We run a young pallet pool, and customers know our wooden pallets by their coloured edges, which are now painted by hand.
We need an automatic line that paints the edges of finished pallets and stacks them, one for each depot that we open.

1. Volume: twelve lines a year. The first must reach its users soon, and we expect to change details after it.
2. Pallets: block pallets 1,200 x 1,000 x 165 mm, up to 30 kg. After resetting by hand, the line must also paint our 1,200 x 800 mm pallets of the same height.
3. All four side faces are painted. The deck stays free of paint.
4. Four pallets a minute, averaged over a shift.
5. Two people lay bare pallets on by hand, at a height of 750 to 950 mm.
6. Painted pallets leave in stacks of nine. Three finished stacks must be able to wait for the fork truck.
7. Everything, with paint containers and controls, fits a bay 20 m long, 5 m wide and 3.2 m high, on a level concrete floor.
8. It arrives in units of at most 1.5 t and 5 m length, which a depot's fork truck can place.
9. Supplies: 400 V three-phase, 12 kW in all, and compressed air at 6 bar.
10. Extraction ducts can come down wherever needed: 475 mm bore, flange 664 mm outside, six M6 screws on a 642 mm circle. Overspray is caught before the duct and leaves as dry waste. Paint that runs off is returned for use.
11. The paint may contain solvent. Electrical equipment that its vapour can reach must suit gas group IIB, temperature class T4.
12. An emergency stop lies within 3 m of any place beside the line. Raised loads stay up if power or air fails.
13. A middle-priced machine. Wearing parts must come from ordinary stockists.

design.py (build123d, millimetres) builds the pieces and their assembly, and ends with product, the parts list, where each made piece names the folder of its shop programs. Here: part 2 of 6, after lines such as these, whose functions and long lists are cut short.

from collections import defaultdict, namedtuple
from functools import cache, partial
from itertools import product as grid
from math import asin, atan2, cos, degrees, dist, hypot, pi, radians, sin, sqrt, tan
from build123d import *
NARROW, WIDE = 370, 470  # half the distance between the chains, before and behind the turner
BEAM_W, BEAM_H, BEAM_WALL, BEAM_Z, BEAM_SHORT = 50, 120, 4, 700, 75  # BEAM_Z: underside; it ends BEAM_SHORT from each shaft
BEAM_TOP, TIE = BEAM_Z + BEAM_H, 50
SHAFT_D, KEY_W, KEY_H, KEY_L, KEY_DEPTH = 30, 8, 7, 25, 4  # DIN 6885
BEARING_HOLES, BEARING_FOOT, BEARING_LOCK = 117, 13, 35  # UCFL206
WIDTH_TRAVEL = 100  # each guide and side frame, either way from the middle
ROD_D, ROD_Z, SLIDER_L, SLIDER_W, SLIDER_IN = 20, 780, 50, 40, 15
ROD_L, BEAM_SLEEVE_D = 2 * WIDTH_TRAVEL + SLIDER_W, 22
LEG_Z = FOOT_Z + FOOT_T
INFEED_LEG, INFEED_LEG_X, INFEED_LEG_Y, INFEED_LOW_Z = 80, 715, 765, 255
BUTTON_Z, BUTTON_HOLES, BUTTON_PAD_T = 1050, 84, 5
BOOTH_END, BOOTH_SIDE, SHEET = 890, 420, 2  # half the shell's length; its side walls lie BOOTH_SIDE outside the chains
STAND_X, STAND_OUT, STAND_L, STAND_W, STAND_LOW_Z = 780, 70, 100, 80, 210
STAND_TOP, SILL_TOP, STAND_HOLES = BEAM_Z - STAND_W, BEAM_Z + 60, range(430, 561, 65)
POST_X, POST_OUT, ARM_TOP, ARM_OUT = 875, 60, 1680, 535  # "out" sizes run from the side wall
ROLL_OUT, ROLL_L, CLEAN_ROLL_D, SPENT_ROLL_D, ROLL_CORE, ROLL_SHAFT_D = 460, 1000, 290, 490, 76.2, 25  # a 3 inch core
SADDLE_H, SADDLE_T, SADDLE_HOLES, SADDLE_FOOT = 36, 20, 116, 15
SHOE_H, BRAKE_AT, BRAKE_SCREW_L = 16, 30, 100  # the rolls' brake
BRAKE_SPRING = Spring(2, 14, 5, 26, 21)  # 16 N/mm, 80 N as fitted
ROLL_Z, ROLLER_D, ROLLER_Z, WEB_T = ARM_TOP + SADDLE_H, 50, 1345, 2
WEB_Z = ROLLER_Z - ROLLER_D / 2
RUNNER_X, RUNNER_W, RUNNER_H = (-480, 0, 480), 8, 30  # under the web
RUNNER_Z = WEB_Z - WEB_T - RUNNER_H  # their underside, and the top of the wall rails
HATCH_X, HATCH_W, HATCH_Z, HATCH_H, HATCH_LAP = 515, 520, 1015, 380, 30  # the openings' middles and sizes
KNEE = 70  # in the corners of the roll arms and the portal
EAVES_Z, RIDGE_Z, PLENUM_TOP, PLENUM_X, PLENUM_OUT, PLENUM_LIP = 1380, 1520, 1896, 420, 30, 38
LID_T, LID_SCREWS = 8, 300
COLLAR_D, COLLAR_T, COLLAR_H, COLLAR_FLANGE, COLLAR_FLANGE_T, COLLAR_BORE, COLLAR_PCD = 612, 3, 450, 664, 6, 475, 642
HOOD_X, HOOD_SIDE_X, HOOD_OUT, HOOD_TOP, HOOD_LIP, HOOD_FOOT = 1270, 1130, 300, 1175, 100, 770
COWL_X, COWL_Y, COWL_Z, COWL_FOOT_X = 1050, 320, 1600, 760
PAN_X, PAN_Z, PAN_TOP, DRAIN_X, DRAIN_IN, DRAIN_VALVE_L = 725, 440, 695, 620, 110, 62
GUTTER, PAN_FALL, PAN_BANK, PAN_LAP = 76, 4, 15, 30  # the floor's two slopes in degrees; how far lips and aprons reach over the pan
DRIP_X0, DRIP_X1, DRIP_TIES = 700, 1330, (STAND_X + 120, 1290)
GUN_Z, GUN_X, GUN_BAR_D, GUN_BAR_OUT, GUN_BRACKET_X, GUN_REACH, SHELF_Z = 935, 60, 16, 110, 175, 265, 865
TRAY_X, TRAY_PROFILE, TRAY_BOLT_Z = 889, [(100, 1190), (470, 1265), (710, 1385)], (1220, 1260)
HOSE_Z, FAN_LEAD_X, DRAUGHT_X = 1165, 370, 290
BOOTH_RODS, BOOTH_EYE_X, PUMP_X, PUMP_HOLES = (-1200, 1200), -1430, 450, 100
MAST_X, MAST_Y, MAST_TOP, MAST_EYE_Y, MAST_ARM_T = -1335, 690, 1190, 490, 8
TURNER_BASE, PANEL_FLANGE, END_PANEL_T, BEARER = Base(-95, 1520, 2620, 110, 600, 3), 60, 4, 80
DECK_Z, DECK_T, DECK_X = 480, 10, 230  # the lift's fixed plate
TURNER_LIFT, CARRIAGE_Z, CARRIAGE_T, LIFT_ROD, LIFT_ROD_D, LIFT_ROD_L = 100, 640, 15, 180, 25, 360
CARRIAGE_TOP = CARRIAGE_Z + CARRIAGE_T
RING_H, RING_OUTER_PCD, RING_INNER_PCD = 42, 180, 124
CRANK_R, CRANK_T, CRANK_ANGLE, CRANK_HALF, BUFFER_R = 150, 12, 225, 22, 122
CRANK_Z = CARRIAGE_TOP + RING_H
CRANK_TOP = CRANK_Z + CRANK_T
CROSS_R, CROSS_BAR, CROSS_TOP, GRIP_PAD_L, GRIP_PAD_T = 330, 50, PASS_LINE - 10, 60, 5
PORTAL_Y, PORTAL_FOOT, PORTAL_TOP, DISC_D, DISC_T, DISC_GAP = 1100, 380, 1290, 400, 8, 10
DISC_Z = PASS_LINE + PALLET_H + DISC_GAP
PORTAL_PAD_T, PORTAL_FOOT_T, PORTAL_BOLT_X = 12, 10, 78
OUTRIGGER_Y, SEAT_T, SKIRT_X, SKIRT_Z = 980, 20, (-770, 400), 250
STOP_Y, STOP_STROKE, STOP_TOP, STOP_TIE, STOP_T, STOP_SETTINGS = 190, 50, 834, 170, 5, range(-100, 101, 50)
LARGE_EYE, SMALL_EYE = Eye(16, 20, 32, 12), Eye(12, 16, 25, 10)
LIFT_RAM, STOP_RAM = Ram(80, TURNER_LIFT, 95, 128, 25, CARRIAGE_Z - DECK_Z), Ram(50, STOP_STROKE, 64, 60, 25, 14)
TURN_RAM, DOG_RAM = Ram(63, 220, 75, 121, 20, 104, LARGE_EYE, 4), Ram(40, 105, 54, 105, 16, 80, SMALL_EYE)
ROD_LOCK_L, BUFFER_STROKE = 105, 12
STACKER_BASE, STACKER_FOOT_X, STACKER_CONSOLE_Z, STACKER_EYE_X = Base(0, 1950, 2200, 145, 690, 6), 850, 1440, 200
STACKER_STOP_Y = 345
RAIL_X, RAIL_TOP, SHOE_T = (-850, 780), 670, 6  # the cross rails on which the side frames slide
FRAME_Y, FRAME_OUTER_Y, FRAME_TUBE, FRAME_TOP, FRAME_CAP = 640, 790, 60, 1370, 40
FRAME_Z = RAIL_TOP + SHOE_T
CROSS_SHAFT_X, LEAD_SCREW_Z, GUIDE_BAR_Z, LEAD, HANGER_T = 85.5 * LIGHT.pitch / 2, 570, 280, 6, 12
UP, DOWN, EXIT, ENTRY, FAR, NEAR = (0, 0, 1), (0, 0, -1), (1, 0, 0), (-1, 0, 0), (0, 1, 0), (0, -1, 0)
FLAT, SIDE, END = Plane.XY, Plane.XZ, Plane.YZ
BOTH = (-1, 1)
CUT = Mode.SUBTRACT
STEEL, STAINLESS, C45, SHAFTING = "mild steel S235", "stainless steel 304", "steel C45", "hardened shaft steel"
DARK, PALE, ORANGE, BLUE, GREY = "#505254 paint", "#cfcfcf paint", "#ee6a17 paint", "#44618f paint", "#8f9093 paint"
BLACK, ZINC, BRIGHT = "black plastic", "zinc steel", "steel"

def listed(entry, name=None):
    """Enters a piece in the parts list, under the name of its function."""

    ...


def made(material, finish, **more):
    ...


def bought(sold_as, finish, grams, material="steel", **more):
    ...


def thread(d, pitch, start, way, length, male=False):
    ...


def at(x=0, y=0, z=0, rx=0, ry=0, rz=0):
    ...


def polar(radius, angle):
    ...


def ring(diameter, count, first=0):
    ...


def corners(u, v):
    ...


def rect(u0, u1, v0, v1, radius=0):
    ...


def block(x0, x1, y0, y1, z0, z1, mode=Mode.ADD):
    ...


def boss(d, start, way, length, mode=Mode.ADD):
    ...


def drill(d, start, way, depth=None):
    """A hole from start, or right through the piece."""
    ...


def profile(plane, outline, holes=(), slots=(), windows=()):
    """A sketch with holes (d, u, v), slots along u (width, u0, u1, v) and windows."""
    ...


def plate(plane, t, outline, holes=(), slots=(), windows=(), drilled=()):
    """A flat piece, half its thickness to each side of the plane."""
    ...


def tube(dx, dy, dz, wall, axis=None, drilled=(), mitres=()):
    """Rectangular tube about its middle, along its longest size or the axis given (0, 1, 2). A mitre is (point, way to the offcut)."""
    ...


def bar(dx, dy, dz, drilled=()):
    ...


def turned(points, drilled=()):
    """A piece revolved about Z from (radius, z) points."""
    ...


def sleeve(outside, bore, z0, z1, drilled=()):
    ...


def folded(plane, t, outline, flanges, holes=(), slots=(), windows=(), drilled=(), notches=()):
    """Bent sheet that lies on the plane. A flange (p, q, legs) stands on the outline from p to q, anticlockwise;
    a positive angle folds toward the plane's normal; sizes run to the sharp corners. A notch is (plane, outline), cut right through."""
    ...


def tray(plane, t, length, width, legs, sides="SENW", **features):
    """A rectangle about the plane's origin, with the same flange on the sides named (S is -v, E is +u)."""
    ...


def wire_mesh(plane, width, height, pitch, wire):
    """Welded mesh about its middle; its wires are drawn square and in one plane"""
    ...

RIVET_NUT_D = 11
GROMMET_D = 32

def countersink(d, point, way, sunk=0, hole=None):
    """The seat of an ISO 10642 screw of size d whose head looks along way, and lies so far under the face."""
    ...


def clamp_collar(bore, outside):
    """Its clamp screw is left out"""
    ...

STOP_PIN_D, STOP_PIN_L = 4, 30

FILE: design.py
@made(C45, ZINC)
def make_guide_rod():
    """Bolted to the beam; a cross pin near its tip stops the slider."""
    r, top = ROD_D / 2, ROD_L + 12
    return turned([(0, 0), (r, 0), (r, top - 1), (r - 1, top), (0, top)], [(12, (0, 0, 0), UP, 28), (STOP_PIN_D, (0, 0, ROD_L + STOP_PIN_D / 2), EXIT)])


@listed({"bought": f"ISO2338 {STOP_PIN_D}x{STOP_PIN_L}"})
def make_stop_pin():
    return turned(rect(0, STOP_PIN_D / 2, 0, STOP_PIN_L))


# ---------------------------------------------------------------- infeed


@made(STEEL, DARK)
def make_infeed_leg():
    return tube(INFEED_LEG, INFEED_LEG, BEAM_Z - LEG_Z, 4)


@made(STEEL, DARK)
def make_infeed_side_rail():
    return tube(2 * INFEED_LEG_X - INFEED_LEG, 60, 80, 3)


@made(STEEL, DARK)
def make_infeed_cross_rail():
    return tube(60, 2 * INFEED_LEG_Y - INFEED_LEG, 60, 3)


@made(STEEL, DARK)
def make_infeed_leg_cap():
    half = INFEED_LEG / 2 - 1
    return plate(FLAT, 3, rect(-half, half, -half, half, 5))


@bought("two-channel emergency stop button in a box, 24 V, with gland", "yellow plastic", 220, "PC")
def make_stop_button():
    """With the two on the consoles, one lies within 3 m of any place on either side of the line"""
    with BuildPart() as part:
        extrude(profile(END, rect(-12, 12, -50, 50, 5), [(4.5, 0, s * BUTTON_HOLES / 2) for s in BOTH]), 4)
        extrude(profile(END, rect(-32, 32, -34, 34, 6)), 53)
        boss(22, (53, 0, 0), EXIT, 18)
        boss(40, (71, 0, 0), EXIT, 14)
    return part.part


@made(STEEL, DARK)
def make_button_pad():
    return plate(END.offset(BUTTON_PAD_T / 2), BUTTON_PAD_T, rect(-20, 20, -52, 52, 5), [(4, 0, s * BUTTON_HOLES / 2) for s in BOTH])


# ---------------------------------------------------------------- spray booths

SILL_L, POST_GAP = 2 * POST_X + STAND_L, 2 * POST_X - STAND_L
VALVE_BOX_HOLES = [(y, BEAM_Z - STAND_W / 2) for y in (-330, 30)]


@made(STEEL, DARK)
def make_stand_leg():
    return tube(STAND_L, STAND_W, STAND_TOP - LEG_Z, 4, drilled=[(13, (0, 0, z - (LEG_Z + STAND_TOP) / 2), EXIT) for z in STAND_HOLES])


def stand_head(gauge):
    taps = [(RIVET_NUT_D, (-STAND_L / 2, y, 0), EXIT, 10) for y, _ in VALVE_BOX_HOLES]
    return tube(STAND_L, 2 * (gauge + BOOTH_SIDE + STAND_L), STAND_W, 4, drilled=taps)


@made(STEEL, DARK)
def make_narrow_stand_head():
    return stand_head(NARROW)


@made(STEEL, DARK)
def make_wide_stand_head():
    return stand_head(WIDE)


STAND_HEAD_FOR = {NARROW: make_narrow_stand_head, WIDE: make_wide_stand_head}


def stand_brace(gauge):
    return tube(60, 2 * (gauge + STAND_OUT) - STAND_W, 60, 3)


@made(STEEL, DARK)
def make_narrow_stand_brace():
    return stand_brace(NARROW)


@made(STEEL, DARK)
def make_wide_stand_brace():
    return stand_brace(WIDE)


STAND_BRACE_FOR = {NARROW: make_narrow_stand_brace, WIDE: make_wide_stand_brace}


@made(STEEL, DARK)
def make_stand_rail():
    return tube(2 * STAND_X - STAND_L, 50, 80, 3)


@made(STEEL, DARK)
def make_stand_gusset():
    reach = BOOTH_SIDE + STAND_L - STAND_OUT - STAND_W / 2 - 10
    return plate(END, 5, [(0, 0), (0, -220), (20, -220), (reach, -20), (reach, 0)])


WALL_BOLTS = (-700, 0, 700)


@made(STEEL, GREY)
def make_sill():
    taps = [(RIVET_NUT_D, (x, 0, 30), DOWN, 10) for x in WALL_BOLTS]
    taps += [(RIVET_NUT_D, (PUMP_X + s * PUMP_HOLES / 2, STAND_L / 2, 0), NEAR, 10) for s in BOTH]
    return tube(SILL_L, STAND_L, SILL_TOP - BEAM_Z, 4, drilled=taps)


@made(STEEL, GREY)
def make_sill_cap():
    return plate(END, 3, rect(1 - STAND_L / 2, STAND_L / 2 - 1, BEAM_Z + 1, SILL_TOP - 1, 7))


POST_MID, POST_SLEEVE_D = (SILL_TOP + ARM_TOP) / 2, 22


def roll_post(taps=()):
    """Mitred to its arm, which leaves toward +Y."""
    mitre = (0, 0, ARM_TOP - STAND_W / 2 - POST_MID), (0, 1, 1)
    return tube(STAND_L, STAND_W, ARM_TOP - SILL_TOP, 4, drilled=[(POST_SLEEVE_D, (0, 0, ROLLER_Z - POST_MID), EXIT), *taps], mitres=[mitre])


@made(STEEL, DARK)
def make_roll_post():
    return roll_post()


@made(STEEL, DARK)
def make_tray_post():
    return roll_post([(RIVET_NUT_D, (0, STAND_W / 2, z - POST_MID), NEAR, 10) for z in TRAY_BOLT_Z])


@made(STEEL, DARK)
def make_post_sleeve():
    return sleeve(POST_SLEEVE_D, 11, -STAND_L / 2, STAND_L / 2)


ARM_L = ARM_OUT - POST_OUT + STAND_W / 2
ARM_MID = ARM_OUT - ARM_L / 2


@made(STEEL, DARK)
def make_roll_arm():
    y = ROLL_OUT - ARM_MID
    holes = [(RIVET_NUT_D, (0, y + u, STAND_W / 2), DOWN, 10) for u in (-SADDLE_HOLES / 2, BRAKE_AT, SADDLE_HOLES / 2)]
    return tube(STAND_L, ARM_L, STAND_W, 4, drilled=holes, mitres=[((0, POST_OUT - ARM_MID, 0), (0, -1, -1))])


@made(STEEL, DARK)
def make_arm_cap():
    return plate(SIDE, 3, rect(1 - STAND_L / 2, STAND_L / 2 - 1, 1 - STAND_W / 2, STAND_W / 2 - 1, 7))


@made(STEEL, DARK)
def make_knee():
    """Blends a post into its arm. Its corner is snipped to clear the weld."""
    with BuildPart() as part:
        with BuildSketch(END):
            with BuildLine():
                Polyline((5, -KNEE), (0, -KNEE), (0, -8), (8, 0), (KNEE, 0), (KNEE, -5))
                RadiusArc((5, -KNEE), (KNEE, -5), 1.5 * KNEE)
            make_face()
        extrude(amount=2.5, both=True)
    return part.part


def drain_pan(gauge):
    """Its floor falls from both sides to a gutter, in which the drain lies."""
    x, y, v = PAN_X - SHEET, gauge + BOOTH_SIDE, GUTTER / 2

    def side(run, slope):
        return [(slope, run / cos(radians(slope))), (90 - slope, PAN_TOP - PAN_Z - run * tan(radians(slope)))]

    flanges = [((-x, -v), (x, -v), side(DRAIN_IN - v, PAN_BANK)), ((x, v), (-x, v), side(2 * y - DRAIN_IN - v, PAN_FALL))]
    return folded(Plane((0, DRAIN_IN - y, 0)), SHEET, rect(-x, x, -v, v), flanges, [(32, DRAIN_X * (1 if gauge == NARROW else -1), 0)])


@made(STAINLESS, "stainless steel")
def make_narrow_drain_pan():
    return drain_pan(NARROW)


@made(STAINLESS, "stainless steel")
def make_wide_drain_pan():
    return drain_pan(WIDE)


DRAIN_PAN_FOR = {NARROW: make_narrow_drain_pan, WIDE: make_wide_drain_pan}


def pan_end(gauge):
    """The pan slides on the lower edges of its two ends."""
    y = gauge + BOOTH_SIDE
    return plate(END, SHEET, rect(-y, y, 0, PAN_TOP - PAN_Z))


@made(STAINLESS, "stainless steel")
def make_narrow_pan_end():
    return pan_end(NARROW)


@made(STAINLESS, "stainless steel")
def make_wide_pan_end():
    return pan_end(WIDE)


PAN_END_FOR = {NARROW: make_narrow_pan_end, WIDE: make_wide_pan_end}


@bought("three-piece tank-bottom ball valve DN32 with weld pad and weld end", "stainless steel", 900, "stainless steel")
def make_drain_valve():
    """Drawn open, as one piece"""
    with BuildPart() as part:
        boss(42, (0, 0, 0), DOWN, DRAIN_VALVE_L)
        boss(66, (0, 0, 0), DOWN, 3)
        boss(60, (0, 0, -20), DOWN, 28)
        block(-6, 6, -95, 0, -38, -32)
        drill(32, (0, 0, 0), UP)
    return part.part


@made(STEEL, PALE)
def make_drip_lip():
    """Seal-welded along a side wall's inner face; it leads what runs down past the sill into the pan"""
    x, z = BOOTH_END - SHEET, SILL_TOP + 15
    return folded(SIDE.offset(SHEET), SHEET, rect(-x, x, z, z + 25), [((-x, z), (x, z), [(45, (PAN_LAP + 5) * sqrt(2))])])


APRON_W = BOOTH_SIDE - BEAM_W / 2


@made(STEEL, DARK)
def make_apron():
    """Roofs the stand between beam and sill, from outside an end wall down into the pan"""
    low, high = Vector(PAN_X - PAN_LAP, 0, BEAM_Z + 10), Vector(BOOTH_END + 25, 0, SILL_TOP - 20)
    fall, y = high - low, APRON_W / 2
    plane = Plane(low, x_dir=fall, z_dir=fall.cross(Vector(FAR)))
    return folded(plane, SHEET, rect(0, fall.length, -y, y), [((fall.length, -y), (fall.length, y), [(90 - fall.get_angle(Vector(EXIT)), 16)])])


DRAIN_PUMP_HOLES, DRAIN_PLATE_T = 130, 8


@made(STEEL, DARK)
def make_drain_pump_plate():
    return plate(SIDE, DRAIN_PLATE_T, rect(-80, 80, -75, 75, 5), [(8, s * DRAIN_PUMP_HOLES / 2, 0) for s in BOTH])


@bought("air-driven diaphragm pump G1/2, 20 l/min, may run dry, with 60 mesh suction strainer", "grey plastic", 2200, "PP")
def make_drain_pump():
    """Returns booth 2's drainings to its cart. It sucks at the bottom toward -X and delivers at the top"""
    with BuildPart() as part:
        extrude(profile(SIDE, rect(-78, 78, -30, 30, 5), [(9, s * DRAIN_PUMP_HOLES / 2, 0) for s in BOTH]), -6)
        block(-25, 25, 0, 100, -85, 85)
        boss(120, (-48, 70, 0), EXIT, 96)
        boss(44, (48, 70, -85), ENTRY, 170)
        boss(30, (48, 70, 80), ENTRY, 110)
    return part.part


@bought("weld-end reducer DN32 with hose tail 13", "stainless steel", 110, "stainless steel")
def make_drain_tail():
    return turned([(16, 0), (21, 0), (21, -8), (7, -25), (7, -50), (5, -50), (5, -24), (16, -7)])


DRIP_MID = (DRIP_X0 + DRIP_X1) / 2


def drip_tray(gauge):
    """Open toward the pan, and notched for the guide rods' bolts. Its corners are welded shut, and drawn open"""
    bolt = BOOTH_RODS[1] - DRIP_MID
    return tray(FLAT, SHEET, DRIP_X1 - DRIP_X0, 2 * gauge - BEAM_W - 4, [(90, 50)], "SEN", holes=[(4.5, x - DRIP_MID, 0) for x in DRIP_TIES],
                notches=[(SIDE, rect(bolt - 20, bolt + 20, 14, 70, 5))])


@made(STEEL, PALE)
def make_narrow_drip_tray():
    return drip_tray(NARROW)


@made(STEEL, PALE)
def make_wide_drip_tray():
    return drip_tray(WIDE)


DRIP_TRAY_FOR = {NARROW: make_narrow_drip_tray, WIDE: make_wide_drip_tray}

def tray_tie(gauge):
    return tube(TIE, 2 * gauge - BEAM_W, TIE, 4, drilled=[(4, (0, 0, TIE / 2), DOWN, 10)])


@made(STEEL, DARK)
def make_narrow_tray_tie():
    return tray_tie(NARROW)


@made(STEEL, DARK)
def make_wide_tray_tie():
    return tray_tie(WIDE)


TRAY_TIE_FOR = {NARROW: make_narrow_tray_tie, WIDE: make_wide_tray_tie}


WALL_TOP, HATCH_SCREW = EAVES_Z - 5, (HATCH_W + HATCH_LAP) / 2


@made(STEEL, PALE)
def make_side_wall():
    """Its outer face lies on y = 0, with the web's slot, the guns' window and two hatchways; the foot points to +Y."""
    x, foot = BOOTH_END - SHEET, POST_GAP / 2 - 5
    first, *others = rect(-ROLL_L / 2 - 20, ROLL_L / 2 + 20, RUNNER_Z + 12, WEB_Z + 12, 3)
    seats = [(u + k * (RUNNER_W + 1) / 2, RUNNER_Z + v) for u in RUNNER_X for k, v in ((-1, 12), (-1, -0.5), (1, -0.5), (1, 12))]
    windows = [[first, *seats, *others], rect(-130, 130, GUN_Z - 45, GUN_Z + 120, 10)]
    windows += [rect(s * HATCH_X - HATCH_W / 2, s * HATCH_X + HATCH_W / 2, HATCH_Z - HATCH_H / 2, HATCH_Z + HATCH_H / 2, 5) for s in BOTH]
    holes = [(GROMMET_D, s * GUN_X, HOSE_Z) for s in BOTH] + [(RIVET_NUT_D, u + v, HATCH_Z) for u, v in corners(HATCH_X, HATCH_SCREW)]
    return folded(SIDE, SHEET, rect(-x, x, SILL_TOP, WALL_TOP), [((-foot, SILL_TOP + SHEET), (foot, SILL_TOP + SHEET), [(-90, 85)])], holes, windows=windows,
                  drilled=[(9, (u, STAND_L / 2, SILL_TOP), UP) for u in WALL_BOLTS])


@made(STEEL, PALE)
def make_hatch():
    """Comes off for threading the web and scraping the masks. Its foot turns in through the opening and drips inside"""
    u, v, lip = HATCH_W / 2 + HATCH_LAP, HATCH_H / 2, HATCH_W / 2 - 6
    return folded(SIDE.offset(-SHEET), SHEET, [(-u, 4 - v), (u, 4 - v), (u, v + 15, 5), (-u, v + 15, 5)], [((-lip, 4 - v), (lip, 4 - v), [(60, 20)])], [(9, s * HATCH_SCREW, 0) for s in BOTH])


@bought("wing screw DIN 316 M8 x 20", ZINC, 28, threads=[thread(8, 1.25, (0, 0, 0), DOWN, 20, True)])
def make_wing_screw():
    with BuildPart() as part:
        boss(8, (0, 0, 0), DOWN, 20)
        boss(16, (0, 0, 0), UP, 10)
        extrude(profile(SIDE, [(-7, 2), (7, 2), (22, 14, 4), (13, 22, 4), (0, 9), (-13, 22, 4), (-22, 14, 4)]), 1.5, both=True)
    return part.part


@made(STEEL, PALE)
def make_wall_rail():
    return tube(POST_GAP - 10, 80, 40, 2)


def end_wall(gauge):
    y, mouth = gauge + BOOTH_SIDE, gauge + HOOD_OUT - 6
    return plate(END, SHEET, [(-y, SILL_TOP), (-mouth, SILL_TOP), (-mouth, HOOD_TOP - HOOD_LIP), (mouth, HOOD_TOP - HOOD_LIP), (mouth, SILL_TOP), (y, SILL_TOP), (y, WALL_TOP), (-y, WALL_TOP)])


@made(STEEL, PALE)
def make_narrow_end_wall():
    return end_wall(NARROW)


@made(STEEL, PALE)
def make_wide_end_wall():
    return end_wall(WIDE)


END_WALL_FOR = {NARROW: make_narrow_end_wall, WIDE: make_wide_end_wall}


def hood(gauge):
    length, top = HOOD_X - BOOTH_END, Plane(((HOOD_X + BOOTH_END) / 2, 0, HOOD_TOP), x_dir=EXIT, z_dir=DOWN)
    u, v, side = length / 2, gauge + HOOD_OUT, [(90, HOOD_TOP - HOOD_FOOT)]
    flanges = [((u, 5 - v), (u, v - 5), [(90, HOOD_LIP - 35)]), ((-u, -v), (u - 5, -v), side), ((u - 5, v), (-u, v), side)]
    return folded(top, SHEET, rect(-u, u, -v, v), flanges, notches=[(SIDE, rect(HOOD_SIDE_X, HOOD_X + 10, 0, HOOD_TOP - HOOD_LIP))])


@made(STEEL, PALE)
def make_narrow_hood():
    return hood(NARROW)


@made(STEEL, PALE)
def make_wide_hood():
    return hood(WIDE)


HOOD_FOR = {NARROW: make_narrow_hood, WIDE: make_wide_hood}


def roof_panel(eaves, ridge, eaves_half, ridge_half, wall_half):
    """One slope of the hipped roof, falling toward +X, with its skirt, its wall of the plenum and that wall's lip."""
    slope = Vector(ridge - eaves, 0, RIDGE_Z - EAVES_Z)
    plane = Plane((eaves, 0, EAVES_Z), x_dir=NEAR, z_dir=Vector(NEAR).cross(slope))
    angle, run = 90 - degrees(asin(slope.Z / slope.length)), slope.length
    outline = [(1 - eaves_half, 0), (eaves_half - 1, 0), (ridge_half - 1, run), (1 - ridge_half, run)]
    flanges = [((5 - eaves_half, 0), (eaves_half - 5, 0), [(angle, 35)]), ((wall_half, run), (-wall_half, run), [(-angle, PLENUM_TOP - SHEET - RIDGE_Z), (-90, PLENUM_LIP)])]
    return folded(plane, SHEET, outline, flanges, drilled=[(6.6, (ridge + 22, s * LID_SCREWS, PLENUM_TOP), DOWN, 10) for s in BOTH])


def roof_end(gauge):
    return roof_panel(BOOTH_END + SHEET, PLENUM_X, gauge + BOOTH_SIDE + SHEET, gauge + PLENUM_OUT, gauge + PLENUM_OUT - SHEET)


@made(STEEL, PALE)
def make_narrow_roof_end():
    return roof_end(NARROW)


@made(STEEL, PALE)
def make_wide_roof_end():
    return roof_end(WIDE)


ROOF_END_FOR = {NARROW: make_narrow_roof_end, WIDE: make_wide_roof_end}


@made(STEEL, PALE)
def make_roof_side():
    return roof_panel(BOOTH_SIDE + SHEET, PLENUM_OUT, BOOTH_END + SHEET, PLENUM_X, PLENUM_X - SHEET)


def roof_height(x):
    return RIDGE_Z - (RIDGE_Z - EAVES_Z) * (x - PLENUM_X) / (BOOTH_END + SHEET - PLENUM_X)


@made(STEEL, PALE)
def make_roof_cowl():
    top, x = Plane(((PLENUM_X + COWL_X) / 2, 0, COWL_Z), x_dir=EXIT, z_dir=DOWN), PLENUM_X + 10
    under = [(PLENUM_X - 10, 1200), (COWL_X + 10, 1200), (COWL_X + 10, COWL_Z - 20), (COWL_FOOT_X, roof_height(COWL_FOOT_X)), (x, roof_height(x)), (PLENUM_X - 10, RIDGE_Z + 20)]
    return tray(top, SHEET, COWL_X - PLENUM_X, 2 * COWL_Y, [(90, 200)], "SN", notches=[(SIDE, under)])


@made(STAINLESS, "stainless steel")
def make_deck_mask():
    """Hangs over the pallet's edge and keeps the spray off the deck"""
    return tray(SIDE, 3, 2 * (BOOTH_END - SHEET), 110, [(90, 220)], "S")


def web_ledge(gauge):
    """Closes the booth beside the web, whose edge is sucked against it, so that all air passes the fleece"""
    y = gauge + BOOTH_SIDE - SHEET
    return plate(FLAT, SHEET, rect(ROLL_L / 2 - 30, BOOTH_END - SHEET, -y, y))


@made(STEEL, PALE)
def make_narrow_web_ledge():
    return web_ledge(NARROW)


@made(STEEL, PALE)
def make_wide_web_ledge():
    return web_ledge(WIDE)


WEB_LEDGE_FOR = {NARROW: make_narrow_web_ledge, WIDE: make_wide_web_ledge}


def web_grid(gauge):
    return wire_mesh(FLAT, ROLL_L + 120, 2 * (gauge + BOOTH_SIDE - SHEET), 200, 5)


@bought("welded mesh 200 x 200 x 5, cut to size", BRIGHT, 3200)
def make_narrow_web_grid():
    return web_grid(NARROW)


@bought("welded mesh 200 x 200 x 5, cut to size", BRIGHT, 3200)
def make_wide_web_grid():
    return web_grid(WIDE)


WEB_GRID_FOR = {NARROW: make_narrow_web_grid, WIDE: make_wide_web_grid}


def web_runner(gauge):
    """Three of them, from wall rail to wall rail, carry the web clear of the slots' edges, and guide the lath that pushes a new one across"""
    return bar(RUNNER_W, 2 * (gauge + BOOTH_SIDE + 35), RUNNER_H)


@made(STEEL, PALE)
def make_narrow_web_runner():
    return web_runner(NARROW)


@made(STEEL, PALE)
def make_wide_web_runner():
    return web_runner(WIDE)


WEB_RUNNER_FOR = {NARROW: make_narrow_web_runner, WIDE: make_wide_web_runner}


FAN_PCD, FAN_MOTOR_L, IMPELLER_D = 130, 250, COLLAR_BORE - 10  # a tip gap of 1% of the diameter


def lid_screws(gauge):
    return corners(PLENUM_X + 22, LID_SCREWS) + corners(LID_SCREWS, gauge + PLENUM_OUT + 22)


def plenum_lid(gauge):
    """Four windows leave a spider that carries the fan."""
    x, y = PLENUM_X + PLENUM_LIP, gauge + PLENUM_OUT + PLENUM_LIP
    holes = [(6, *p) for p in lid_screws(gauge) + ring(COLLAR_PCD, 6)] + [(9, *p) for p in ring(FAN_PCD, 4)] + [(16, u, gauge - 20) for u in (FAN_LEAD_X, DRAUGHT_X)]
    windows = [[(a * u, b * v, 10) for u, v in ((90, 20), (244, 20), (222, 104), (173, 173), (104, 222), (20, 244), (20, 90))] for a, b in corners(1, 1)]
    return plate(FLAT, LID_T, rect(-x, x, -y, y, 5), holes, windows=windows)


@made(STEEL, PALE)
def make_narrow_plenum_lid():
    return plenum_lid(NARROW)


@made(STEEL, PALE)
def make_wide_plenum_lid():
    return plenum_lid(WIDE)


PLENUM_LID_FOR = {NARROW: make_narrow_plenum_lid, WIDE: make_wide_plenum_lid}


def rolled_shell(d, t):
    with BuildPart() as part:
        add(sleeve(d, d - 2 * t, 0, COLLAR_H - 2 * COLLAR_FLANGE_T))
        block(-0.5, 0.5, 0, d, 0, COLLAR_H, CUT)  # the welded seam
    return part.part


@made(STEEL, GREY)
def make_collar():
    return rolled_shell(COLLAR_D, COLLAR_T)


@made(STEEL, DARK)
def make_fan_casing():
    """Lines the collar, flush with the bore of its foot and rim."""
    return rolled_shell(COLLAR_BORE + 2 * SHEET, SHEET)


def collar_flange(vents=()):
    return plate(FLAT, COLLAR_FLANGE_T, COLLAR_FLANGE, [(COLLAR_BORE, 0, 0), *[(7, *p) for p in (*ring(COLLAR_PCD, 6), *vents)]])


@made(STEEL, GREY)
def make_collar_foot():
    return collar_flange(ring((COLLAR_D + COLLAR_BORE) / 2, 2))


@made(STEEL, PALE)
def make_collar_rim():
    """The works' exhaust duct is bolted on here, and shuts the fan in."""
    return collar_flange()


FAN = f"spray-booth fan, ATEX II 2G: flameproof air-over motor Ex db IIB T4, IP66, 400 V 550 W, 1400 rpm, with thermistors and non-sparking axial impeller cut to {IMPELLER_D}"


@bought(FAN, GREY, 17000, "cast iron", threads=[thread(8, 1.25, (*p, 0), UP, 15) for p in ring(FAN_PCD, 4)])
def make_fan_motor():
    """A smooth case, cooled by the air that it moves: it has no fins or cowl to clog"""
    with BuildPart() as part:
        add(turned([(0, 0), (80, 0), (80, FAN_MOTOR_L, 14), (0, FAN_MOTOR_L)]))
        block(-45, 45, 55, 115, 40, 130)
        drill(19.06, (0, 0, 25), UP, FAN_MOTOR_L)
        drill(76, (0, 0, 59.95), UP, 120.1)
        for p in ring(FAN_PCD, 4):
            drill(8, (*p, 0), UP, 15)
    return part.part


@bought(FAN, "#707274 paint", 5000, "aluminium")
def make_fan_impeller():
    hub = FAN_MOTOR_L + 45
    with BuildPart() as part:
        boss(19, (0, 0, 28), UP, FAN_MOTOR_L)
        boss(74, (0, 0, 60), UP, 120)
        boss(200, (0, 0, hub - 35), UP, 70)
        for angle in range(0, 360, 60):
            with Locations(Rot(Z=angle) * at(IMPELLER_D / 2 - 75, 0, hub, rx=25)):
                Box(160, 110, 4)
        boss(IMPELLER_D, (0, 0, 0), UP, COLLAR_H, Mode.INTERSECT)
    return part.part


@bought("differential pressure switch, ATEX II 2G Ex ia IIB T4, 20 to 300 Pa, two set points, on an M16 x 1.5 stem", "grey plastic", 200, "PC", threads=[thread(16, 1.5, (0, 0, 0), DOWN, 8, True)])
def make_draught_switch():
    """Shuts the guns when the plenum's suction is too low (no fan, a torn web) or too high (a clogged web)"""
    return turned([(0, -8), (8, -8), (8, 0), (12, 0), (12, 8), (28, 8), (28, 45, 6), (0, 45)], [(4, (0, 0, -8), UP, 20)])


def bracket_outline():
    low, high = GUN_Z - 25, GUN_Z + 25
    return [(0, SHELF_Z), (35, SHELF_Z), (35, low, 8), (GUN_REACH, low, 10), (GUN_REACH, high, 10), (0, high)]


@made(STEEL, DARK)
def make_gun_bracket():
    return plate(END, 5, bracket_outline(), slots=[(9, GUN_BAR_OUT - WIDTH_TRAVEL, GUN_REACH - 25, GUN_Z)])


@made(STEEL, PALE)
def make_gun_shelf():
    return tray(Plane((0, GUN_REACH / 2, 0), x_dir=EXIT, z_dir=DOWN), SHEET, 2 * GUN_BRACKET_X + 40, GUN_REACH, [(90, 45)], "SEW")


@made(STAINLESS, "stainless steel")
def make_gun_bar():
    z = GUN_BRACKET_X - 2.5
    return turned(rect(0, GUN_BAR_D / 2, -z, z), [(8, (0, 0, s * z), (0, 0, -s), 20) for s in BOTH])


G_QUARTER = 13.16, 1.337  # G1/4


@bought("automatic airless spray gun, 250 bar, pilot air 4 to 7 bar, ports G1/4", "aluminium", 480, "aluminium",
        threads=[thread(8, 1.25, (0, 0, GUN_BAR_D / 2), UP, 14), thread(*G_QUARTER, (0, -50, 22), DOWN, 12)])
def make_spray_gun():
    with BuildPart() as part:
        block(-20, 20, -70, 20, -22, 22)
        boss(30, (0, -70, 0), NEAR, 20)
        boss(12, (0, -90, 0), NEAR, 10)
        boss(36, (0, 20, 0), FAR, 25)
        drill(GUN_BAR_D + 0.2, (0, 0, 0), EXIT)
        drill(8, (0, 0, 0), UP, 22)
        drill(G_QUARTER[0], (0, -50, 22), DOWN, 12)
        drill(4, (0, -50, 22), DOWN, 24)
        drill(2, (0, -50, 0), NEAR, 50)
    return part.part


@bought("in-line pencil filter, 100 mesh, G1/4", "blackened steel", 180, threads=[thread(*G_QUARTER, (0, 0, 0), DOWN, 10, True)])
def make_pencil_filter():
    r = G_QUARTER[0] / 2
    return turned([(2, -10), (r, -10), (r, 0), (12, 0), (12, 15), (10, 15), (10, 75), (12, 75), (12, 90), (2, 90)])


@bought("air-driven paint pump 30:1 with regulator, gauge and wall bracket", "stainless steel", 11000, "stainless steel")
def make_paint_pump():
    """Hangs on the far sill"""
    with BuildPart() as part:
        extrude(profile(SIDE, rect(-70, 70, -25, 25, 5), [(9, s * PUMP_HOLES / 2, 0) for s in BOTH]), -6)
        block(-25, 25, 0, 110, -10, 20)
        with Locations((0, 110, 0)):
            add(turned([(0, -330), (14, -330), (14, -290), (27, -290), (27, -60), (18, -60), (18, 20), (65, 20), (65, 230, 25), (0, 230)]))
        block(55, 110, 90, 130, 80, 150)
        boss(45, (85, 130, 125), FAR, 22)
    return part.part


VALVE_BOX_X = STAND_X + STAND_L / 2


@bought("pneumatic box: filter regulator G1/2, dump valve, six 3/2 valves 24 V for guns and pumps, pressure switches, terminals", PALE, 12000)
def make_valve_box():
    z = BEAM_Z - STAND_W / 2
    with BuildPart() as part:
        block(-150, 0, -380, 80, 175, z - 25)
        extrude(profile(END, rect(-360, 60, z - 30, z + 20, 5), [(9, y, z) for y, _ in VALVE_BOX_HOLES]), -4)
        for x, height in grid((-105, -45), (215, 265, 315)):
            boss(28, (x, -380, height), NEAR, 14)
    return part.part


@made(STEEL, "#d3dcd3 paint")
def make_web_tray():
    """Catches what drips from the loaded web."""
    a, b, c = (Vector(0, *p) for p in TRAY_PROFILE)
    first, second = (degrees(atan2(d.Z, d.Y)) for d in (b - a, c - b))
    run, plane = (b - a).length, Plane(a, x_dir=EXIT, z_dir=Vector(EXIT).cross(b - a))
    flanges = [((-TRAY_X, 0), (TRAY_X, 0), [(90 + first, 90)]), ((TRAY_X, run), (-TRAY_X, run), [(second - first, (c - b).length), (-second, 25)])]
    return folded(plane, SHEET, rect(-TRAY_X, TRAY_X, 0, run), flanges, drilled=[(9, (s * POST_X, a.Y, z), FAR, 5) for s in BOTH for z in TRAY_BOLT_Z])


@made(STEEL, "#d3dcd3 paint")
def make_tray_rib():
    """Closes the tray's end, and leans on the post."""
    (u0, z0), (u1, z1), (u2, z2) = TRAY_PROFILE
    return plate(END, 3, [(u0, z0 + 88), (u1, z1 + 25), (u2, z2 + 3), (u2, z2 - 15, 5), (u1, z1 - 25), (u0, z0 - 55)])


@bought("conveyor roller 50 x 1600 on a spindle tapped M10", ZINC, 4500, threads=[thread(10, 1.5, (0, 0, s * POST_GAP / 2), (0, 0, -s), 25) for s in BOTH])
def make_web_roller():
    """Its tube turns on its own bearings; drawn as one piece"""
    z, r = POST_GAP / 2, ROLLER_D / 2
    return turned([(0, -z), (9, -z), (9, 25 - z), (r, 25 - z), (r, z - 25), (9, z - 25), (9, z), (0, z)], [(10, (0, 0, s * z), (0, 0, -s), 25) for s in BOTH])


SHOE_TOP, SHOE_TOE = ROLL_SHAFT_D / 2 + SHOE_H, -34  # from the roll's axis


@made("acetal (POM)", BLACK)
def make_roll_saddle():
    """The roll's shaft drops into it; its hook holds the brake shoe's toe."""
    r, base, foot, end = ROLL_SHAFT_D / 2 + 0.15, -SADDLE_H, SADDLE_FOOT - SADDLE_H, SADDLE_HOLES / 2 + 12
    seat = [(r + 4, 9), (r, 4), (r, 0), (-r, 0), (-r, 4), (-r - 4, 9)]
    hook = [(SHOE_TOE - 0.5, 9), (SHOE_TOE - 0.5, SHOE_TOP), (-22, SHOE_TOP), (-22, SHOE_TOP + 12, 4), (-47, SHOE_TOP + 12, 8)]
    with BuildPart() as part:
        outline = [(-end, base), (end, base), (end, foot, 3), (47, foot, 3), (47, 9, 5), *seat, *hook, (-47, foot, 3), (-end, foot, 3)]
        extrude(profile(END, outline, [(2 * r, 0, 0)]), SADDLE_T / 2, both=True)
        for y in (-SADDLE_HOLES / 2, BRAKE_AT, SADDLE_HOLES / 2):
            drill(9, (0, y, 0), UP)
    return part.part


@made("acetal (POM)", BLACK)
def make_brake_shoe():
    """A lever that puts twice the spring's force on the shaft: 1.5 N m, or 10 N in the web, and 65 N at the handwheel's crank"""
    with BuildPart() as part:
        block(-SADDLE_T / 2 + 1, SADDLE_T / 2 - 1, SHOE_TOE, BRAKE_AT + 15, SHOE_TOP - SHOE_H, SHOE_TOP)
        drill(8.5, (0, BRAKE_AT, 0), UP)
    return part.part


@made("stainless steel 304", "stainless steel")
def make_brake_spring():
    return sleeve(BRAKE_SPRING.outer, BRAKE_SPRING.outer - 2 * BRAKE_SPRING.wire, 0, BRAKE_SPRING.fitted)


@bought(f"star knob DIN 6336, 32, with stud M8 x {BRAKE_SCREW_L}", BLACK, 55, threads=[thread(8, 1.25, (0, 0, 0), DOWN, BRAKE_SCREW_L, True)])
def make_brake_knob():
    with BuildPart() as part:
        boss(8, (0, 0, 0), DOWN, BRAKE_SCREW_L)
        boss(16, (0, 0, 0), UP, 10)
        extrude(profile(FLAT.offset(10), 32, [(9, *p) for p in ring(36, 7)]), 10)
    return part.part


@bought("slit clamp collar 25 x 45 x 15 with screw", "blackened steel", 120)
def make_roll_collar():
    return clamp_collar(ROLL_SHAFT_D, 45)


HANDWHEEL_X = POST_X + 75


@made(SHAFTING, BRIGHT)
def make_supply_shaft():
    return turned(rect(0, ROLL_SHAFT_D / 2, -POST_X - 30, POST_X + 30))


@made(SHAFTING, BRIGHT)
def make_winder_shaft():
    return turned(rect(0, ROLL_SHAFT_D / 2, -POST_X - 30, HANDWHEEL_X + 36))


PLUG_TAPER, PLUG_BITE, PLUG_OUT, PLUG_SCREW = 0.05, 15, 12, 22  # on the radius; how deep the cone bells the core; how far it stands out


def plug_radius(z):
    """At z outside the roll's end."""
    return ROLL_CORE / 2 + (z + PLUG_BITE) * PLUG_TAPER


@made("aluminium 6061-T6", "aluminium")
def make_core_plug():
    """A cone, wedged into the roll's card core"""
    bore, end = ROLL_SHAFT_D / 2 + 0.05, PLUG_SCREW + 10
    return turned([(bore, -40), (plug_radius(-40), -40), (plug_radius(PLUG_OUT), PLUG_OUT), (25, PLUG_OUT), (25, end), (bore, end)], [(8, (0, 0, PLUG_SCREW), EXIT, 30)])


def fleece_roll(d):
    half = [(ROLL_CORE / 2, ROLL_L / 2 - PLUG_BITE), (plug_radius(0), ROLL_L / 2), (d / 2, ROLL_L / 2)]
    return turned(half + [(r, -z) for r, z in half[::-1]])


FLEECE = "needled polyester filter fleece, 100 g/m2, 2 thick, 1000 wide"


@bought(f"{FLEECE}, new roll on a 3 inch core", "#c6c6c4 paint", 3000, "card")
def make_clean_roll():
    return fleece_roll(CLEAN_ROLL_D)


@bought(f"{FLEECE}, used roll on a 3 inch core", "#4f9450 paint", 14000, "card")
def make_spent_roll():
    return fleece_roll(SPENT_ROLL_D)


def web(gauge):
    """The fleece between the rolls: under the clean roll at -Y, both rollers and the spent roll.
    It is thin and open"""
    wall, r = gauge + BOOTH_SIDE, ROLLER_D / 2
    span, rise = hypot(ROLL_OUT - POST_OUT, ROLL_Z - ROLLER_Z), degrees(atan2(ROLL_Z - ROLLER_Z, ROLL_OUT - POST_OUT))
    with BuildPart() as part:
        with BuildSketch(END):
            with BuildLine():
                for s, d in zip(BOTH, (CLEAN_ROLL_D, SPENT_ROLL_D)):
                    larger = d / 2 + 0.2 - r
                    slope, length, ends = rise - degrees(asin(larger / span)), sqrt(span**2 - larger**2), []
                    for radius in (r, r + WEB_T):
                        arc = [Vector(s * (wall + POST_OUT + u), ROLLER_Z + v) for u, v in (polar(radius, a - 90) for a in (0, slope / 2, slope))]
                        ends.append(arc[2] + Vector(s * length * cos(radians(slope)), length * sin(radians(slope))))
                        ThreePointArc(*arc)
                        Line(arc[2], ends[-1])
                    Line(*ends)
                for z in (WEB_Z, WEB_Z - WEB_T):
                    Line((-wall - POST_OUT, z), (wall + POST_OUT, z))
            make_face()
        extrude(amount=ROLL_L / 2, both=True)
    return part.part


@bought(f"{FLEECE}, the length in use", "clear", 600, "felt")
def make_narrow_web():
    return web(NARROW)


@bought(f"{FLEECE}, the length in use", "clear", 600, "felt")
def make_wide_web():
    return web(WIDE)


WEB_FOR = {NARROW: make_narrow_web, WIDE: make_wide_web}


@bought("three-spoke handwheel DIN 950, 160, bore 25, with handle", "aluminium", 700, "aluminium", threads=[thread(8, 1.25, (ROLL_SHAFT_D / 2, 0, 10), EXIT, 11)])
def make_handwheel():
    with BuildPart() as part:
        boss(48, (0, 0, 0), UP, 38)
        add(turned(rect(62, 80, 22, 40, 7)))
        for angle in (60, 180, 300):
            with Locations(Rot(Z=angle) * Pos(44, 0, 31)):
                Box(48, 14, 3)
        boss(20, (-69, 0, 34), UP, 70)
        drill(ROLL_SHAFT_D + 0.1, (0, 0, 0), UP)
        drill(8, (0, 0, 10), EXIT, 30)
    return part.part


MAST_ROOT = NARROW + BEAM_W / 2


@made(STEEL, DARK)
def make_mast_foot():
    return tube(TIE, MAST_Y - TIE / 2 - MAST_ROOT, TIE, 3)


@made(STEEL, DARK)
def make_mast():
    return tube(60, TIE, MAST_TOP - BEAM_Z, 3)


@made(STEEL, DARK)
def make_mast_arm():
    reach = MAST_Y - MAST_EYE_Y
    return plate(FLAT, MAST_ARM_T, [(30, 25, 5), (-30, 25, 5), (-140, 80 - reach, 5), (-140, -50 - reach, 5), (-50, -50 - reach, 5), (30, -25, 5)], [(18, -95, -reach), (22, 0, 0)])


@made(STEEL, ORANGE)
def make_sensor_hood():
    return tray(Plane((0, 0, 60), x_dir=EXIT, z_dir=DOWN), 3, 84, 130, [(90, 60)], "EW")


@bought("ultrasonic pallet sensor, 24 V, on an M18 x 1 stem with M12 plug", "#d8d8d8 plastic", 250, "aluminium", threads=[thread(18, 1, (0, 0, 0), UP, 25, True)])
def make_entry_sensor():
    return turned([(0, -120), (35, -120, 5), (35, 0), (9, 0), (9, 25), (0, 25)])


# ---------------------------------------------------------------- cylinders, stops and panel bases


def barrel(ram, taps=(), tap_d=0):
    """An air cylinder's body under z = 0, with its rear eye along Y."""
    back, half, eye = ram.length + ram.stroke, ram.body / 2, ram.eye
    with BuildPart() as part:
        extrude(profile(FLAT, rect(-half, half, -half, half, 7)), -back)
        if eye:
            extrude(profile(SIDE, rect(-eye.d - 1, eye.d + 1, -back - eye.back - eye.d - 1, 20 - back, eye.d), [(eye.d + 0.1, 0, -back - eye.back)]), eye.width / 2 - 0.1, both=True)
        drill(ram.bore + 0.1, (0, 0, 10 - ram.length / 2), DOWN, ram.stroke + 20)
        drill(ram.rod + 0.1, (0, 0, 0), DOWN, ram.length)
        for p in taps:
            drill(tap_d, (*p, 0), DOWN, 17)
    return part.part


def piston(ram, stud=0):
    """Piston and rod, retracted."""
    back, eye = ram.length / 2 + ram.stroke + 10 - ram.spare, ram.eye
    with BuildPart() as part:
        boss(ram.bore, (0, 0, -back), UP, 20)
        boss(ram.rod, (0, 0, -back), UP, back + ram.out - (45 if eye else 0))
        if eye:
            neck = eye.width / 2 - 1
            block(-neck, neck, -neck, neck, ram.out - 55, ram.out)
            boss(2.5 * eye.d, (0, 0.1 - eye.width / 2, ram.out), FAR, eye.width - 0.2)
            drill(eye.d + 0.1, (0, 0, ram.out), FAR)
        if stud:
            boss(stud, (0, 0, ram.out), UP, 38)
    return part.part


def pin_to_pin(ram):
    return ram.eye.back + ram.length + ram.stroke + ram.out


def shoulder_screw(d, length, size, tail, head):
    return turned([(0, -tail), (size / 2, -tail), (size / 2, 0), (d / 2, 0), (d / 2, length), (head / 2, length), (head / 2, length + 11), (0, length + 11)])


@bought("shoulder screw ISO 7379, 16 x 20, M12", "blackened steel", 85, threads=[thread(12, 1.75, (0, 0, 0), DOWN, 18, True)])
def make_pivot_screw():
    return shoulder_screw(LARGE_EYE.d, LARGE_EYE.width, LARGE_EYE.thread, 18, 24)


@bought("shoulder screw ISO 7379, 12 x 16, M10", "blackened steel", 40, threads=[thread(10, 1.5, (0, 0, 0), DOWN, 16, True)])
def make_dog_pivot_screw():
    return shoulder_screw(SMALL_EYE.d, SMALL_EYE.width, SMALL_EYE.thread, 16, 18)


STOP_TAPS = corners(25, 25)
STOPPER = "stopper air cylinder, spring return, bore 50, stroke 50, with end switches"


@bought(STOPPER, "aluminium", 900, "aluminium", threads=[thread(8, 1.25, (*p, 0), DOWN, 17) for p in STOP_TAPS])
def make_stop_cylinder():
    return barrel(STOP_RAM, STOP_TAPS, 8)


@bought(STOPPER, "chrome", 500)
def make_stop_rod():
    return piston(STOP_RAM)


@made(STEEL, ORANGE)
def make_stop_bracket():
    """Its row of holes sets the stop for pallets up to 200 longer or shorter."""
    nose = 45 - STOP_SETTINGS[0]
    mid = (STOP_TIE + TIE / 2 - nose) / 2
    holes = [(28, u - mid, 0) for u in STOP_SETTINGS] + sorted({(9, u + x - mid, y) for u in STOP_SETTINGS for x, y in STOP_TAPS})
    return tray(Plane((mid, 0, 0), x_dir=EXIT, z_dir=DOWN), STOP_T, STOP_TIE + TIE / 2 + nose, 120, [(90, STOP_TOP - BEAM_Z - TIE)], "SN", holes=holes)


def side_panel(base, holes=()):
    """Its outer face lies on y = 0, its flanges point to -Y."""
    return tray(SIDE, base.t, base.length, base.z1 - base.z0, [(90, PANEL_FLANGE)], holes=[(d, x, z - (base.z0 + base.z1) / 2) for d, x, z in holes])


ISLAND_Y, ISLAND_Z, ISLAND_HOLES = 750, 400, 260  # the valve island, inside the entry panel


def end_panel(base):
    """Its outer face lies on x = 0, its flanges point to +X."""
    taps = [(4, ISLAND_Y + s * ISLAND_HOLES / 2, ISLAND_Z - (base.z0 + base.z1) / 2) for s in BOTH]
    return tray(END, END_PANEL_T, base.width - 2 * base.t, base.z1 - base.z0 - 36, [(90, PANEL_FLANGE)], "SN", holes=taps)


@made(STEEL, DARK)
def make_foot_gusset():
    return plate(END, 8, [(0, 0), (110, 0), (110, 20), (30, 160), (0, 160)])


@bought("valve island: five 5/2 valves 24 V with exhaust throttles, sixteen sensor inputs, field-bus plug", "#30343a plastic", 2200, "aluminium")
def make_valve_island():
    with BuildPart() as part:
        extrude(profile(END, rect(-145, 145, -55, 55, 5), [(4.5, s * ISLAND_HOLES / 2, 0) for s in BOTH]), 6)
        block(0, 45, -110, 110, -55, 55)
        for y in range(-80, 81, 40):
            block(0, 75, y - 15, y + 15, -45, 45)
    return part.part


CONSOLE_W, CONSOLE_D, CONSOLE_H, CONSOLE_HOLES = 350, 110, 200, 160


@made(STEEL, PALE)
def make_console_plate():
    return plate(FLAT, 5, rect(-100, 100, -45, 45, 8), [(30, 0, 0), *[(9, s * CONSOLE_HOLES / 2, 0) for s in BOTH]])


@bought("operator station: two-channel emergency stop, start, stop and jog buttons, 24 V", PALE, 3500, threads=[thread(8, 1.25, (s * CONSOLE_HOLES / 2, 0, 0), UP, 15) for s in BOTH])
def make_console():
    """Its buttons face +Y"""
    y = CONSOLE_D / 2
    with BuildPart() as part:
        extrude(profile(END, [(-y, 0, 8), (y, 0, 8), (y, CONSOLE_H, 8), (20 - y, CONSOLE_H, 8), (-y - 10, CONSOLE_H - 30, 8)]), CONSOLE_W / 2, both=True)
        for x in (-120, -60, 0):
            boss(28, (x, y, 100), FAR, 12)
        boss(22, (110, y, 100), FAR, 22)
        boss(42, (110, y + 22, 100), FAR, 14)
        for s in BOTH:
            drill(8, (s * CONSOLE_HOLES / 2, 0, 0), UP, 15)
    return part.part


Bushing = namedtuple("Bushing", "bore outside length flange t pcd count screw")
LMF25L, LMF30, LEAD_NUT = Bushing(LIFT_ROD_D, 40, 112, 62, 8, 51, 4, 5), Bushing(SHAFT_D, 45, 64, 74, 10, 60, 4, 6), Bushing(SHAFT_D, 38, 46, 62, 14, 50, 6, 6)


def bushing_screws(size):
    return ring(size.pcd, size.count, 180 / size.count)


def bushing(size):
    """Hangs from its round flange on z = 0."""
    with BuildPart() as part:
        extrude(profile(FLAT, size.flange, [(1.1 * size.screw, *p) for p in bushing_screws(size)]), size.t)
        boss(size.outside, (0, 0, 0), DOWN, size.length - size.t)
        drill(size.bore + 0.04, (0, 0, 0), UP)
    return part.part

def bushing_seat(size, u, v):
    """Its bore and tapped holes; the play lets it find its rod before it is tightened."""
    return [(size.outside + 0.5, u, v), *[(size.screw, u + a, v + b) for a, b in bushing_screws(size)]]


@bought("flanged linear ball bushing LMF25L, sealed", BRIGHT, 540)
def make_lift_bushing():
    return bushing(LMF25L)


@bought("flanged plain bushing with polymer liner, 25 x 40 x 112", "aluminium", 260, "aluminium")
def make_stem_bushing():
    return bushing(LMF25L)


# ---------------------------------------------------------------- turner

CRANK_PIN = polar(CRANK_R, CRANK_ANGLE)
RAM_PIVOT = CRANK_PIN[0] - pin_to_pin(TURN_RAM), CRANK_PIN[1]
TURNER_CONSOLE_Z = 1160


@made(STEEL, PALE)
def make_turner_side_panel():
    return side_panel(TURNER_BASE)


@made(STEEL, PALE)
def make_turner_end_panel():
    return end_panel(TURNER_BASE)


END_PANEL_IN = 18  # from a side panel's end


@made(STEEL, DARK)
def make_turner_bearer():
    return tube(TURNER_BASE.length - 2 * (END_PANEL_IN + END_PANEL_T), BEARER, BEARER, 4)


@made(STEEL, DARK)
def make_beam_post():
    return tube(100, BEAM_W, BEAM_Z - DECK_Z, 3)


@made(STEEL, DARK)
def make_turner_skirt():
    return tray(SIDE, SHEET, SKIRT_X[1] - SKIRT_X[0], BEAM_Z - SKIRT_Z, [(90, 30)], "S")


@made(STEEL, DARK)
def make_lift_deck():
    y = NARROW + BEARER / 2 - 15
    holes = [(46, 0, 0), *[(11, *p) for p in corners(36, 36)]]
    for u, v in corners(LIFT_ROD, LIFT_ROD):
        holes += bushing_seat(LMF25L, u, v)
    return plate(FLAT, DECK_T, rect(-DECK_X, DECK_X, -y, y, 10), holes)


OUTRIGGER_L = OUTRIGGER_Y - NARROW - BEAM_W / 2


@made(STEEL, ORANGE)
def make_outrigger():
    return tube(80, OUTRIGGER_L, 40, 3)


@made(STEEL, ORANGE)
def make_outrigger_cap():
    return plate(SIDE, 3, rect(-39, 39, -19, 19, 5))


@made(STEEL, ORANGE)
def make_rod_seat():
    return bar(40, SEAT_T, 60, [(12.5, (0, 0, 0), FAR)])


LIFT_CYLINDER = "air cylinder ISO 15552, bore 80, stroke 100, long rod, with end switches"


@bought(LIFT_CYLINDER, "aluminium", 2700, "aluminium", threads=[thread(10, 1.5, (*p, 0), DOWN, 17) for p in corners(36, 36)])
def make_lift_cylinder():
    return barrel(LIFT_RAM, corners(36, 36), 10)


@bought(LIFT_CYLINDER, "chrome", 1600, threads=[thread(20, 1.5, (0, 0, LIFT_RAM.out), UP, 38, True)])
def make_lift_piston():
    return piston(LIFT_RAM, 20)


@bought("rod lock for ISO 15552 bore 80, closed by its spring, opened by air, holds 3000 N, with switch", "aluminium", 2400, "aluminium")
def make_rod_lock():
    """Holds the raised carriage's 850 N whenever the air is dumped or lost. Drawn open, as one piece"""
    half = LIFT_RAM.body / 2
    return plate(FLAT.offset(ROD_LOCK_L / 2), ROD_LOCK_L, rect(-half, half, -half, half, 7), [(LIFT_RAM.rod + 0.1, 0, 0), *[(11, *p) for p in corners(36, 36)]])


@made(SHAFTING, BRIGHT)
def make_lift_rod():
    r = LIFT_ROD_D / 2
    return turned([(0, -LIFT_ROD_L), (r - 1, -LIFT_ROD_L), (r, 1 - LIFT_ROD_L), (r, 0), (0, 0)], [(10, (0, 0, 0), DOWN, 25)])


@made(STEEL, DARK)
def make_carriage():
    e, (x, y) = LIFT_ROD + 25, RAM_PIVOT
    outline = [(e, e, 20), (-e, e, 20), (-e - 30, y + 60, 20), (x - 35, y + 35, 20), (x - 35, y - 35, 20), (-e, -e, 20), (e, -e, 20)]
    return plate(FLAT, CARRIAGE_T, outline, [(21, 0, 0), *[(11, *p) for p in corners(LIFT_ROD, LIFT_ROD)], *[(8, *p) for p in ring(RING_OUTER_PCD, 4)]])


@made(STEEL, DARK)
def make_pivot_boss():
    h = CRANK_TOP - CARRIAGE_TOP
    return turned(rect(0, 20, 0, h), [(12, (0, 0, h), DOWN, 24)])


BUFFER_Z, BUFFER_T = CRANK_Z + CRANK_T / 2 - 1, 15


@made(STEEL, DARK)
def make_buffer_tab():
    return plate(SIDE, BUFFER_T, [(-16, CARRIAGE_TOP - BUFFER_Z), (16, CARRIAGE_TOP - BUFFER_Z), (16, 17, 5), (-16, 17, 5)], [(14, 0, 0)])


ABSORBER = f"shock absorber M14 x 1.5, stroke {BUFFER_STROKE}, 30 J, spring return, with stop collar"


@bought(ABSORBER, "blackened steel", 85, threads=[thread(14, 1.5, (0, 0, 22), UP, 60, True)])
def make_shock_absorber():
    """The face of its stop collar, on z = 0, ends the turn; the thread sets the angle."""
    z = 30 - BUFFER_STROKE
    return turned([(3.05, 0), (10, 0), (10, 22), (7, 22), (7, 82), (0, 82), (0, 39), (5.05, 39), (5.05, z), (3.05, z)])


@bought(ABSORBER, "chrome", 12)
def make_absorber_plunger():
    return turned([(0, 0), (3, 0, 1), (3, 30), (5, 30), (5, 38), (0, 38)])


SLEWING_RING = "sealed four-point slewing bearing 90 x 200 x 42"


@bought(SLEWING_RING, BRIGHT, 2900)
def make_slewing_ring_outer():
    outline = [(75.03, 0), (100, 0), (100, 30), (75.03, 30), (75.03, 20.03), (80.03, 20.03), (80.03, 9.97), (75.03, 9.97)]
    return turned(outline, [(9, (*p, 0), UP) for p in ring(RING_OUTER_PCD, 4)])


@bought(SLEWING_RING, BRIGHT, 3400, threads=[thread(8, 1.25, (*p, RING_H), DOWN, 18) for p in ring(RING_INNER_PCD, 4, 45)])
def make_slewing_ring_inner():
    outline = [(45, 2), (75, 2), (75, 10), (80, 10), (80, 20), (75, 20), (75, RING_H), (45, RING_H)]
    return turned(outline, [(8, (*p, RING_H), DOWN, 18) for p in ring(RING_INNER_PCD, 4, 45)])


@made(STEEL, ORANGE)
def make_crank():
    with BuildPart() as part:
        with BuildSketch():
            Circle(78)
            with Locations((CRANK_R / 2, 0)):
                SlotCenterToCenter(CRANK_R, 2 * CRANK_HALF)
            with Locations(*ring(RING_INNER_PCD, 4)):
                Circle(4.5, mode=CUT)
            Circle(11, mode=CUT)
        extrude(amount=CRANK_T)
        drill(12, (CRANK_R, 0, 0), UP)
    return part.part


@made(STEEL, ORANGE)
def make_spindle():
    return sleeve(80, 70, 0, CROSS_TOP - CROSS_BAR - CRANK_TOP)


@made(STEEL, ORANGE)
def make_cross_bar():
    return tube(2 * CROSS_R, CROSS_BAR, CROSS_BAR, 3)


@made(STEEL, ORANGE)
def make_cross_arm():
    return tube(CROSS_BAR, CROSS_R - CROSS_BAR / 2, CROSS_BAR, 3)


@bought("self-adhesive ribbed rubber pad 60 x 36 x 5", "black rubber", 14, "rubber")
def make_grip_pad():
    return bar(GRIP_PAD_L, 36, GRIP_PAD_T)


TURN_CYLINDER = "air cylinder ISO 15552, bore 63, stroke 220, swivel eyes, with end cushions and switches"


@bought(TURN_CYLINDER, "aluminium", 2600, "aluminium")
def make_turn_cylinder():
    return barrel(TURN_RAM)


@bought(TURN_CYLINDER, "chrome", 1200)
def make_turn_piston():
    return piston(TURN_RAM)


def portal_plate(t, hole):
    return plate(FLAT, t, rect(-100, 100, -48, 48, 5), [(15, 0, 0), *[(hole, s * PORTAL_BOLT_X, 0) for s in BOTH]])


@made(STEEL, DARK)
def make_portal_pad():
    return portal_plate(PORTAL_PAD_T, 10)


@made(STEEL, DARK)
def make_portal_foot():
    return portal_plate(PORTAL_FOOT_T, 11)


@made(STEEL, DARK)
def make_portal_post():
    length = PORTAL_TOP - PORTAL_FOOT
    return tube(BEARER, BEARER, length, 5, mitres=[((0, 0, (length - BEARER) / 2), (0, -1, 1))])


@made(STEEL, DARK)
def make_portal_beam():
    holes = [(41, (0, 0, 0), UP), *[(LMF25L.screw, (*p, 0), UP, BEARER) for p in bushing_screws(LMF25L)]]
    return tube(BEARER, 2 * PORTAL_Y + BEARER, BEARER, 5, drilled=holes, mitres=[((0, s * PORTAL_Y, 0), (0, s, -1)) for s in BOTH])


STEM_L = PORTAL_TOP + 8 - DISC_Z - DISC_T


@made(SHAFTING, BRIGHT)
def make_disc_stem():
    r = LIFT_ROD_D / 2
    return turned([(0, 0), (r, 0), (r, STEM_L - 1), (r - 1, STEM_L), (0, STEM_L)], [(10, (0, 0, 0), UP, 25), (10, (0, 0, STEM_L), DOWN, 25)])


@made(STEEL, ZINC)
def make_stem_cap():
    return plate(FLAT, 5, 40, [(11, 0, 0)])


@made(STEEL, ORANGE)
def make_steady_disc():
    """Floats on the pallet while it turns."""
    with BuildPart() as part:
        boss(DISC_D, (0, 0, 0), UP, DISC_T)
        countersink(10, (0, 0, 0), DOWN)
    return part.part


@made(STEEL, PALE)
def make_turner_console_post():
    return tube(80, 60, TURNER_CONSOLE_Z - 5 - ISLAND_Z, 3)


# ---------------------------------------------------------------- stacker

FRAME_MID, FRAME_SPAN, FRAME_FACE = sum(RAIL_X) / 2, RAIL_X[1] - RAIL_X[0], FRAME_Y + FRAME_TUBE / 2
STUB_Y, STUB_L = (FRAME_Y + FRAME_OUTER_Y) / 2, FRAME_OUTER_Y - FRAME_Y + FRAME_TUBE
POST_Z0, POST_Z1 = FRAME_Z + FRAME_TUBE, FRAME_TOP - FRAME_CAP
INSIDE_BASE = STACKER_BASE.width - 2 * STACKER_BASE.t
STACKER_STOPS = [(1, -STACKER_STOP_Y), (1, STACKER_STOP_Y), (-1, -STACKER_STOP_Y)]
SPIGOT_D, SPIGOT_L, SPIGOT_SCREW, SHOE_HOLES, FENCE_WASHER_T = 28, 150, 80, 40, 4


@made(STEEL, PALE)
def make_stacker_side_panel():
    spots = list(grid((-CROSS_SHAFT_X, CROSS_SHAFT_X), (GUIDE_BAR_Z, LEAD_SCREW_Z)))
    return side_panel(STACKER_BASE, [(44, x, z) for x, z in spots] + [(13.5, x, z + s * BEARING_HOLES / 2) for x, z in spots for s in BOTH])


@made(STEEL, PALE)
def make_stacker_end_panel():
    return end_panel(STACKER_BASE)


@made(STEEL, DARK)
def make_cross_rail():
    return tube(BEARER, INSIDE_BASE, BEARER, 4)
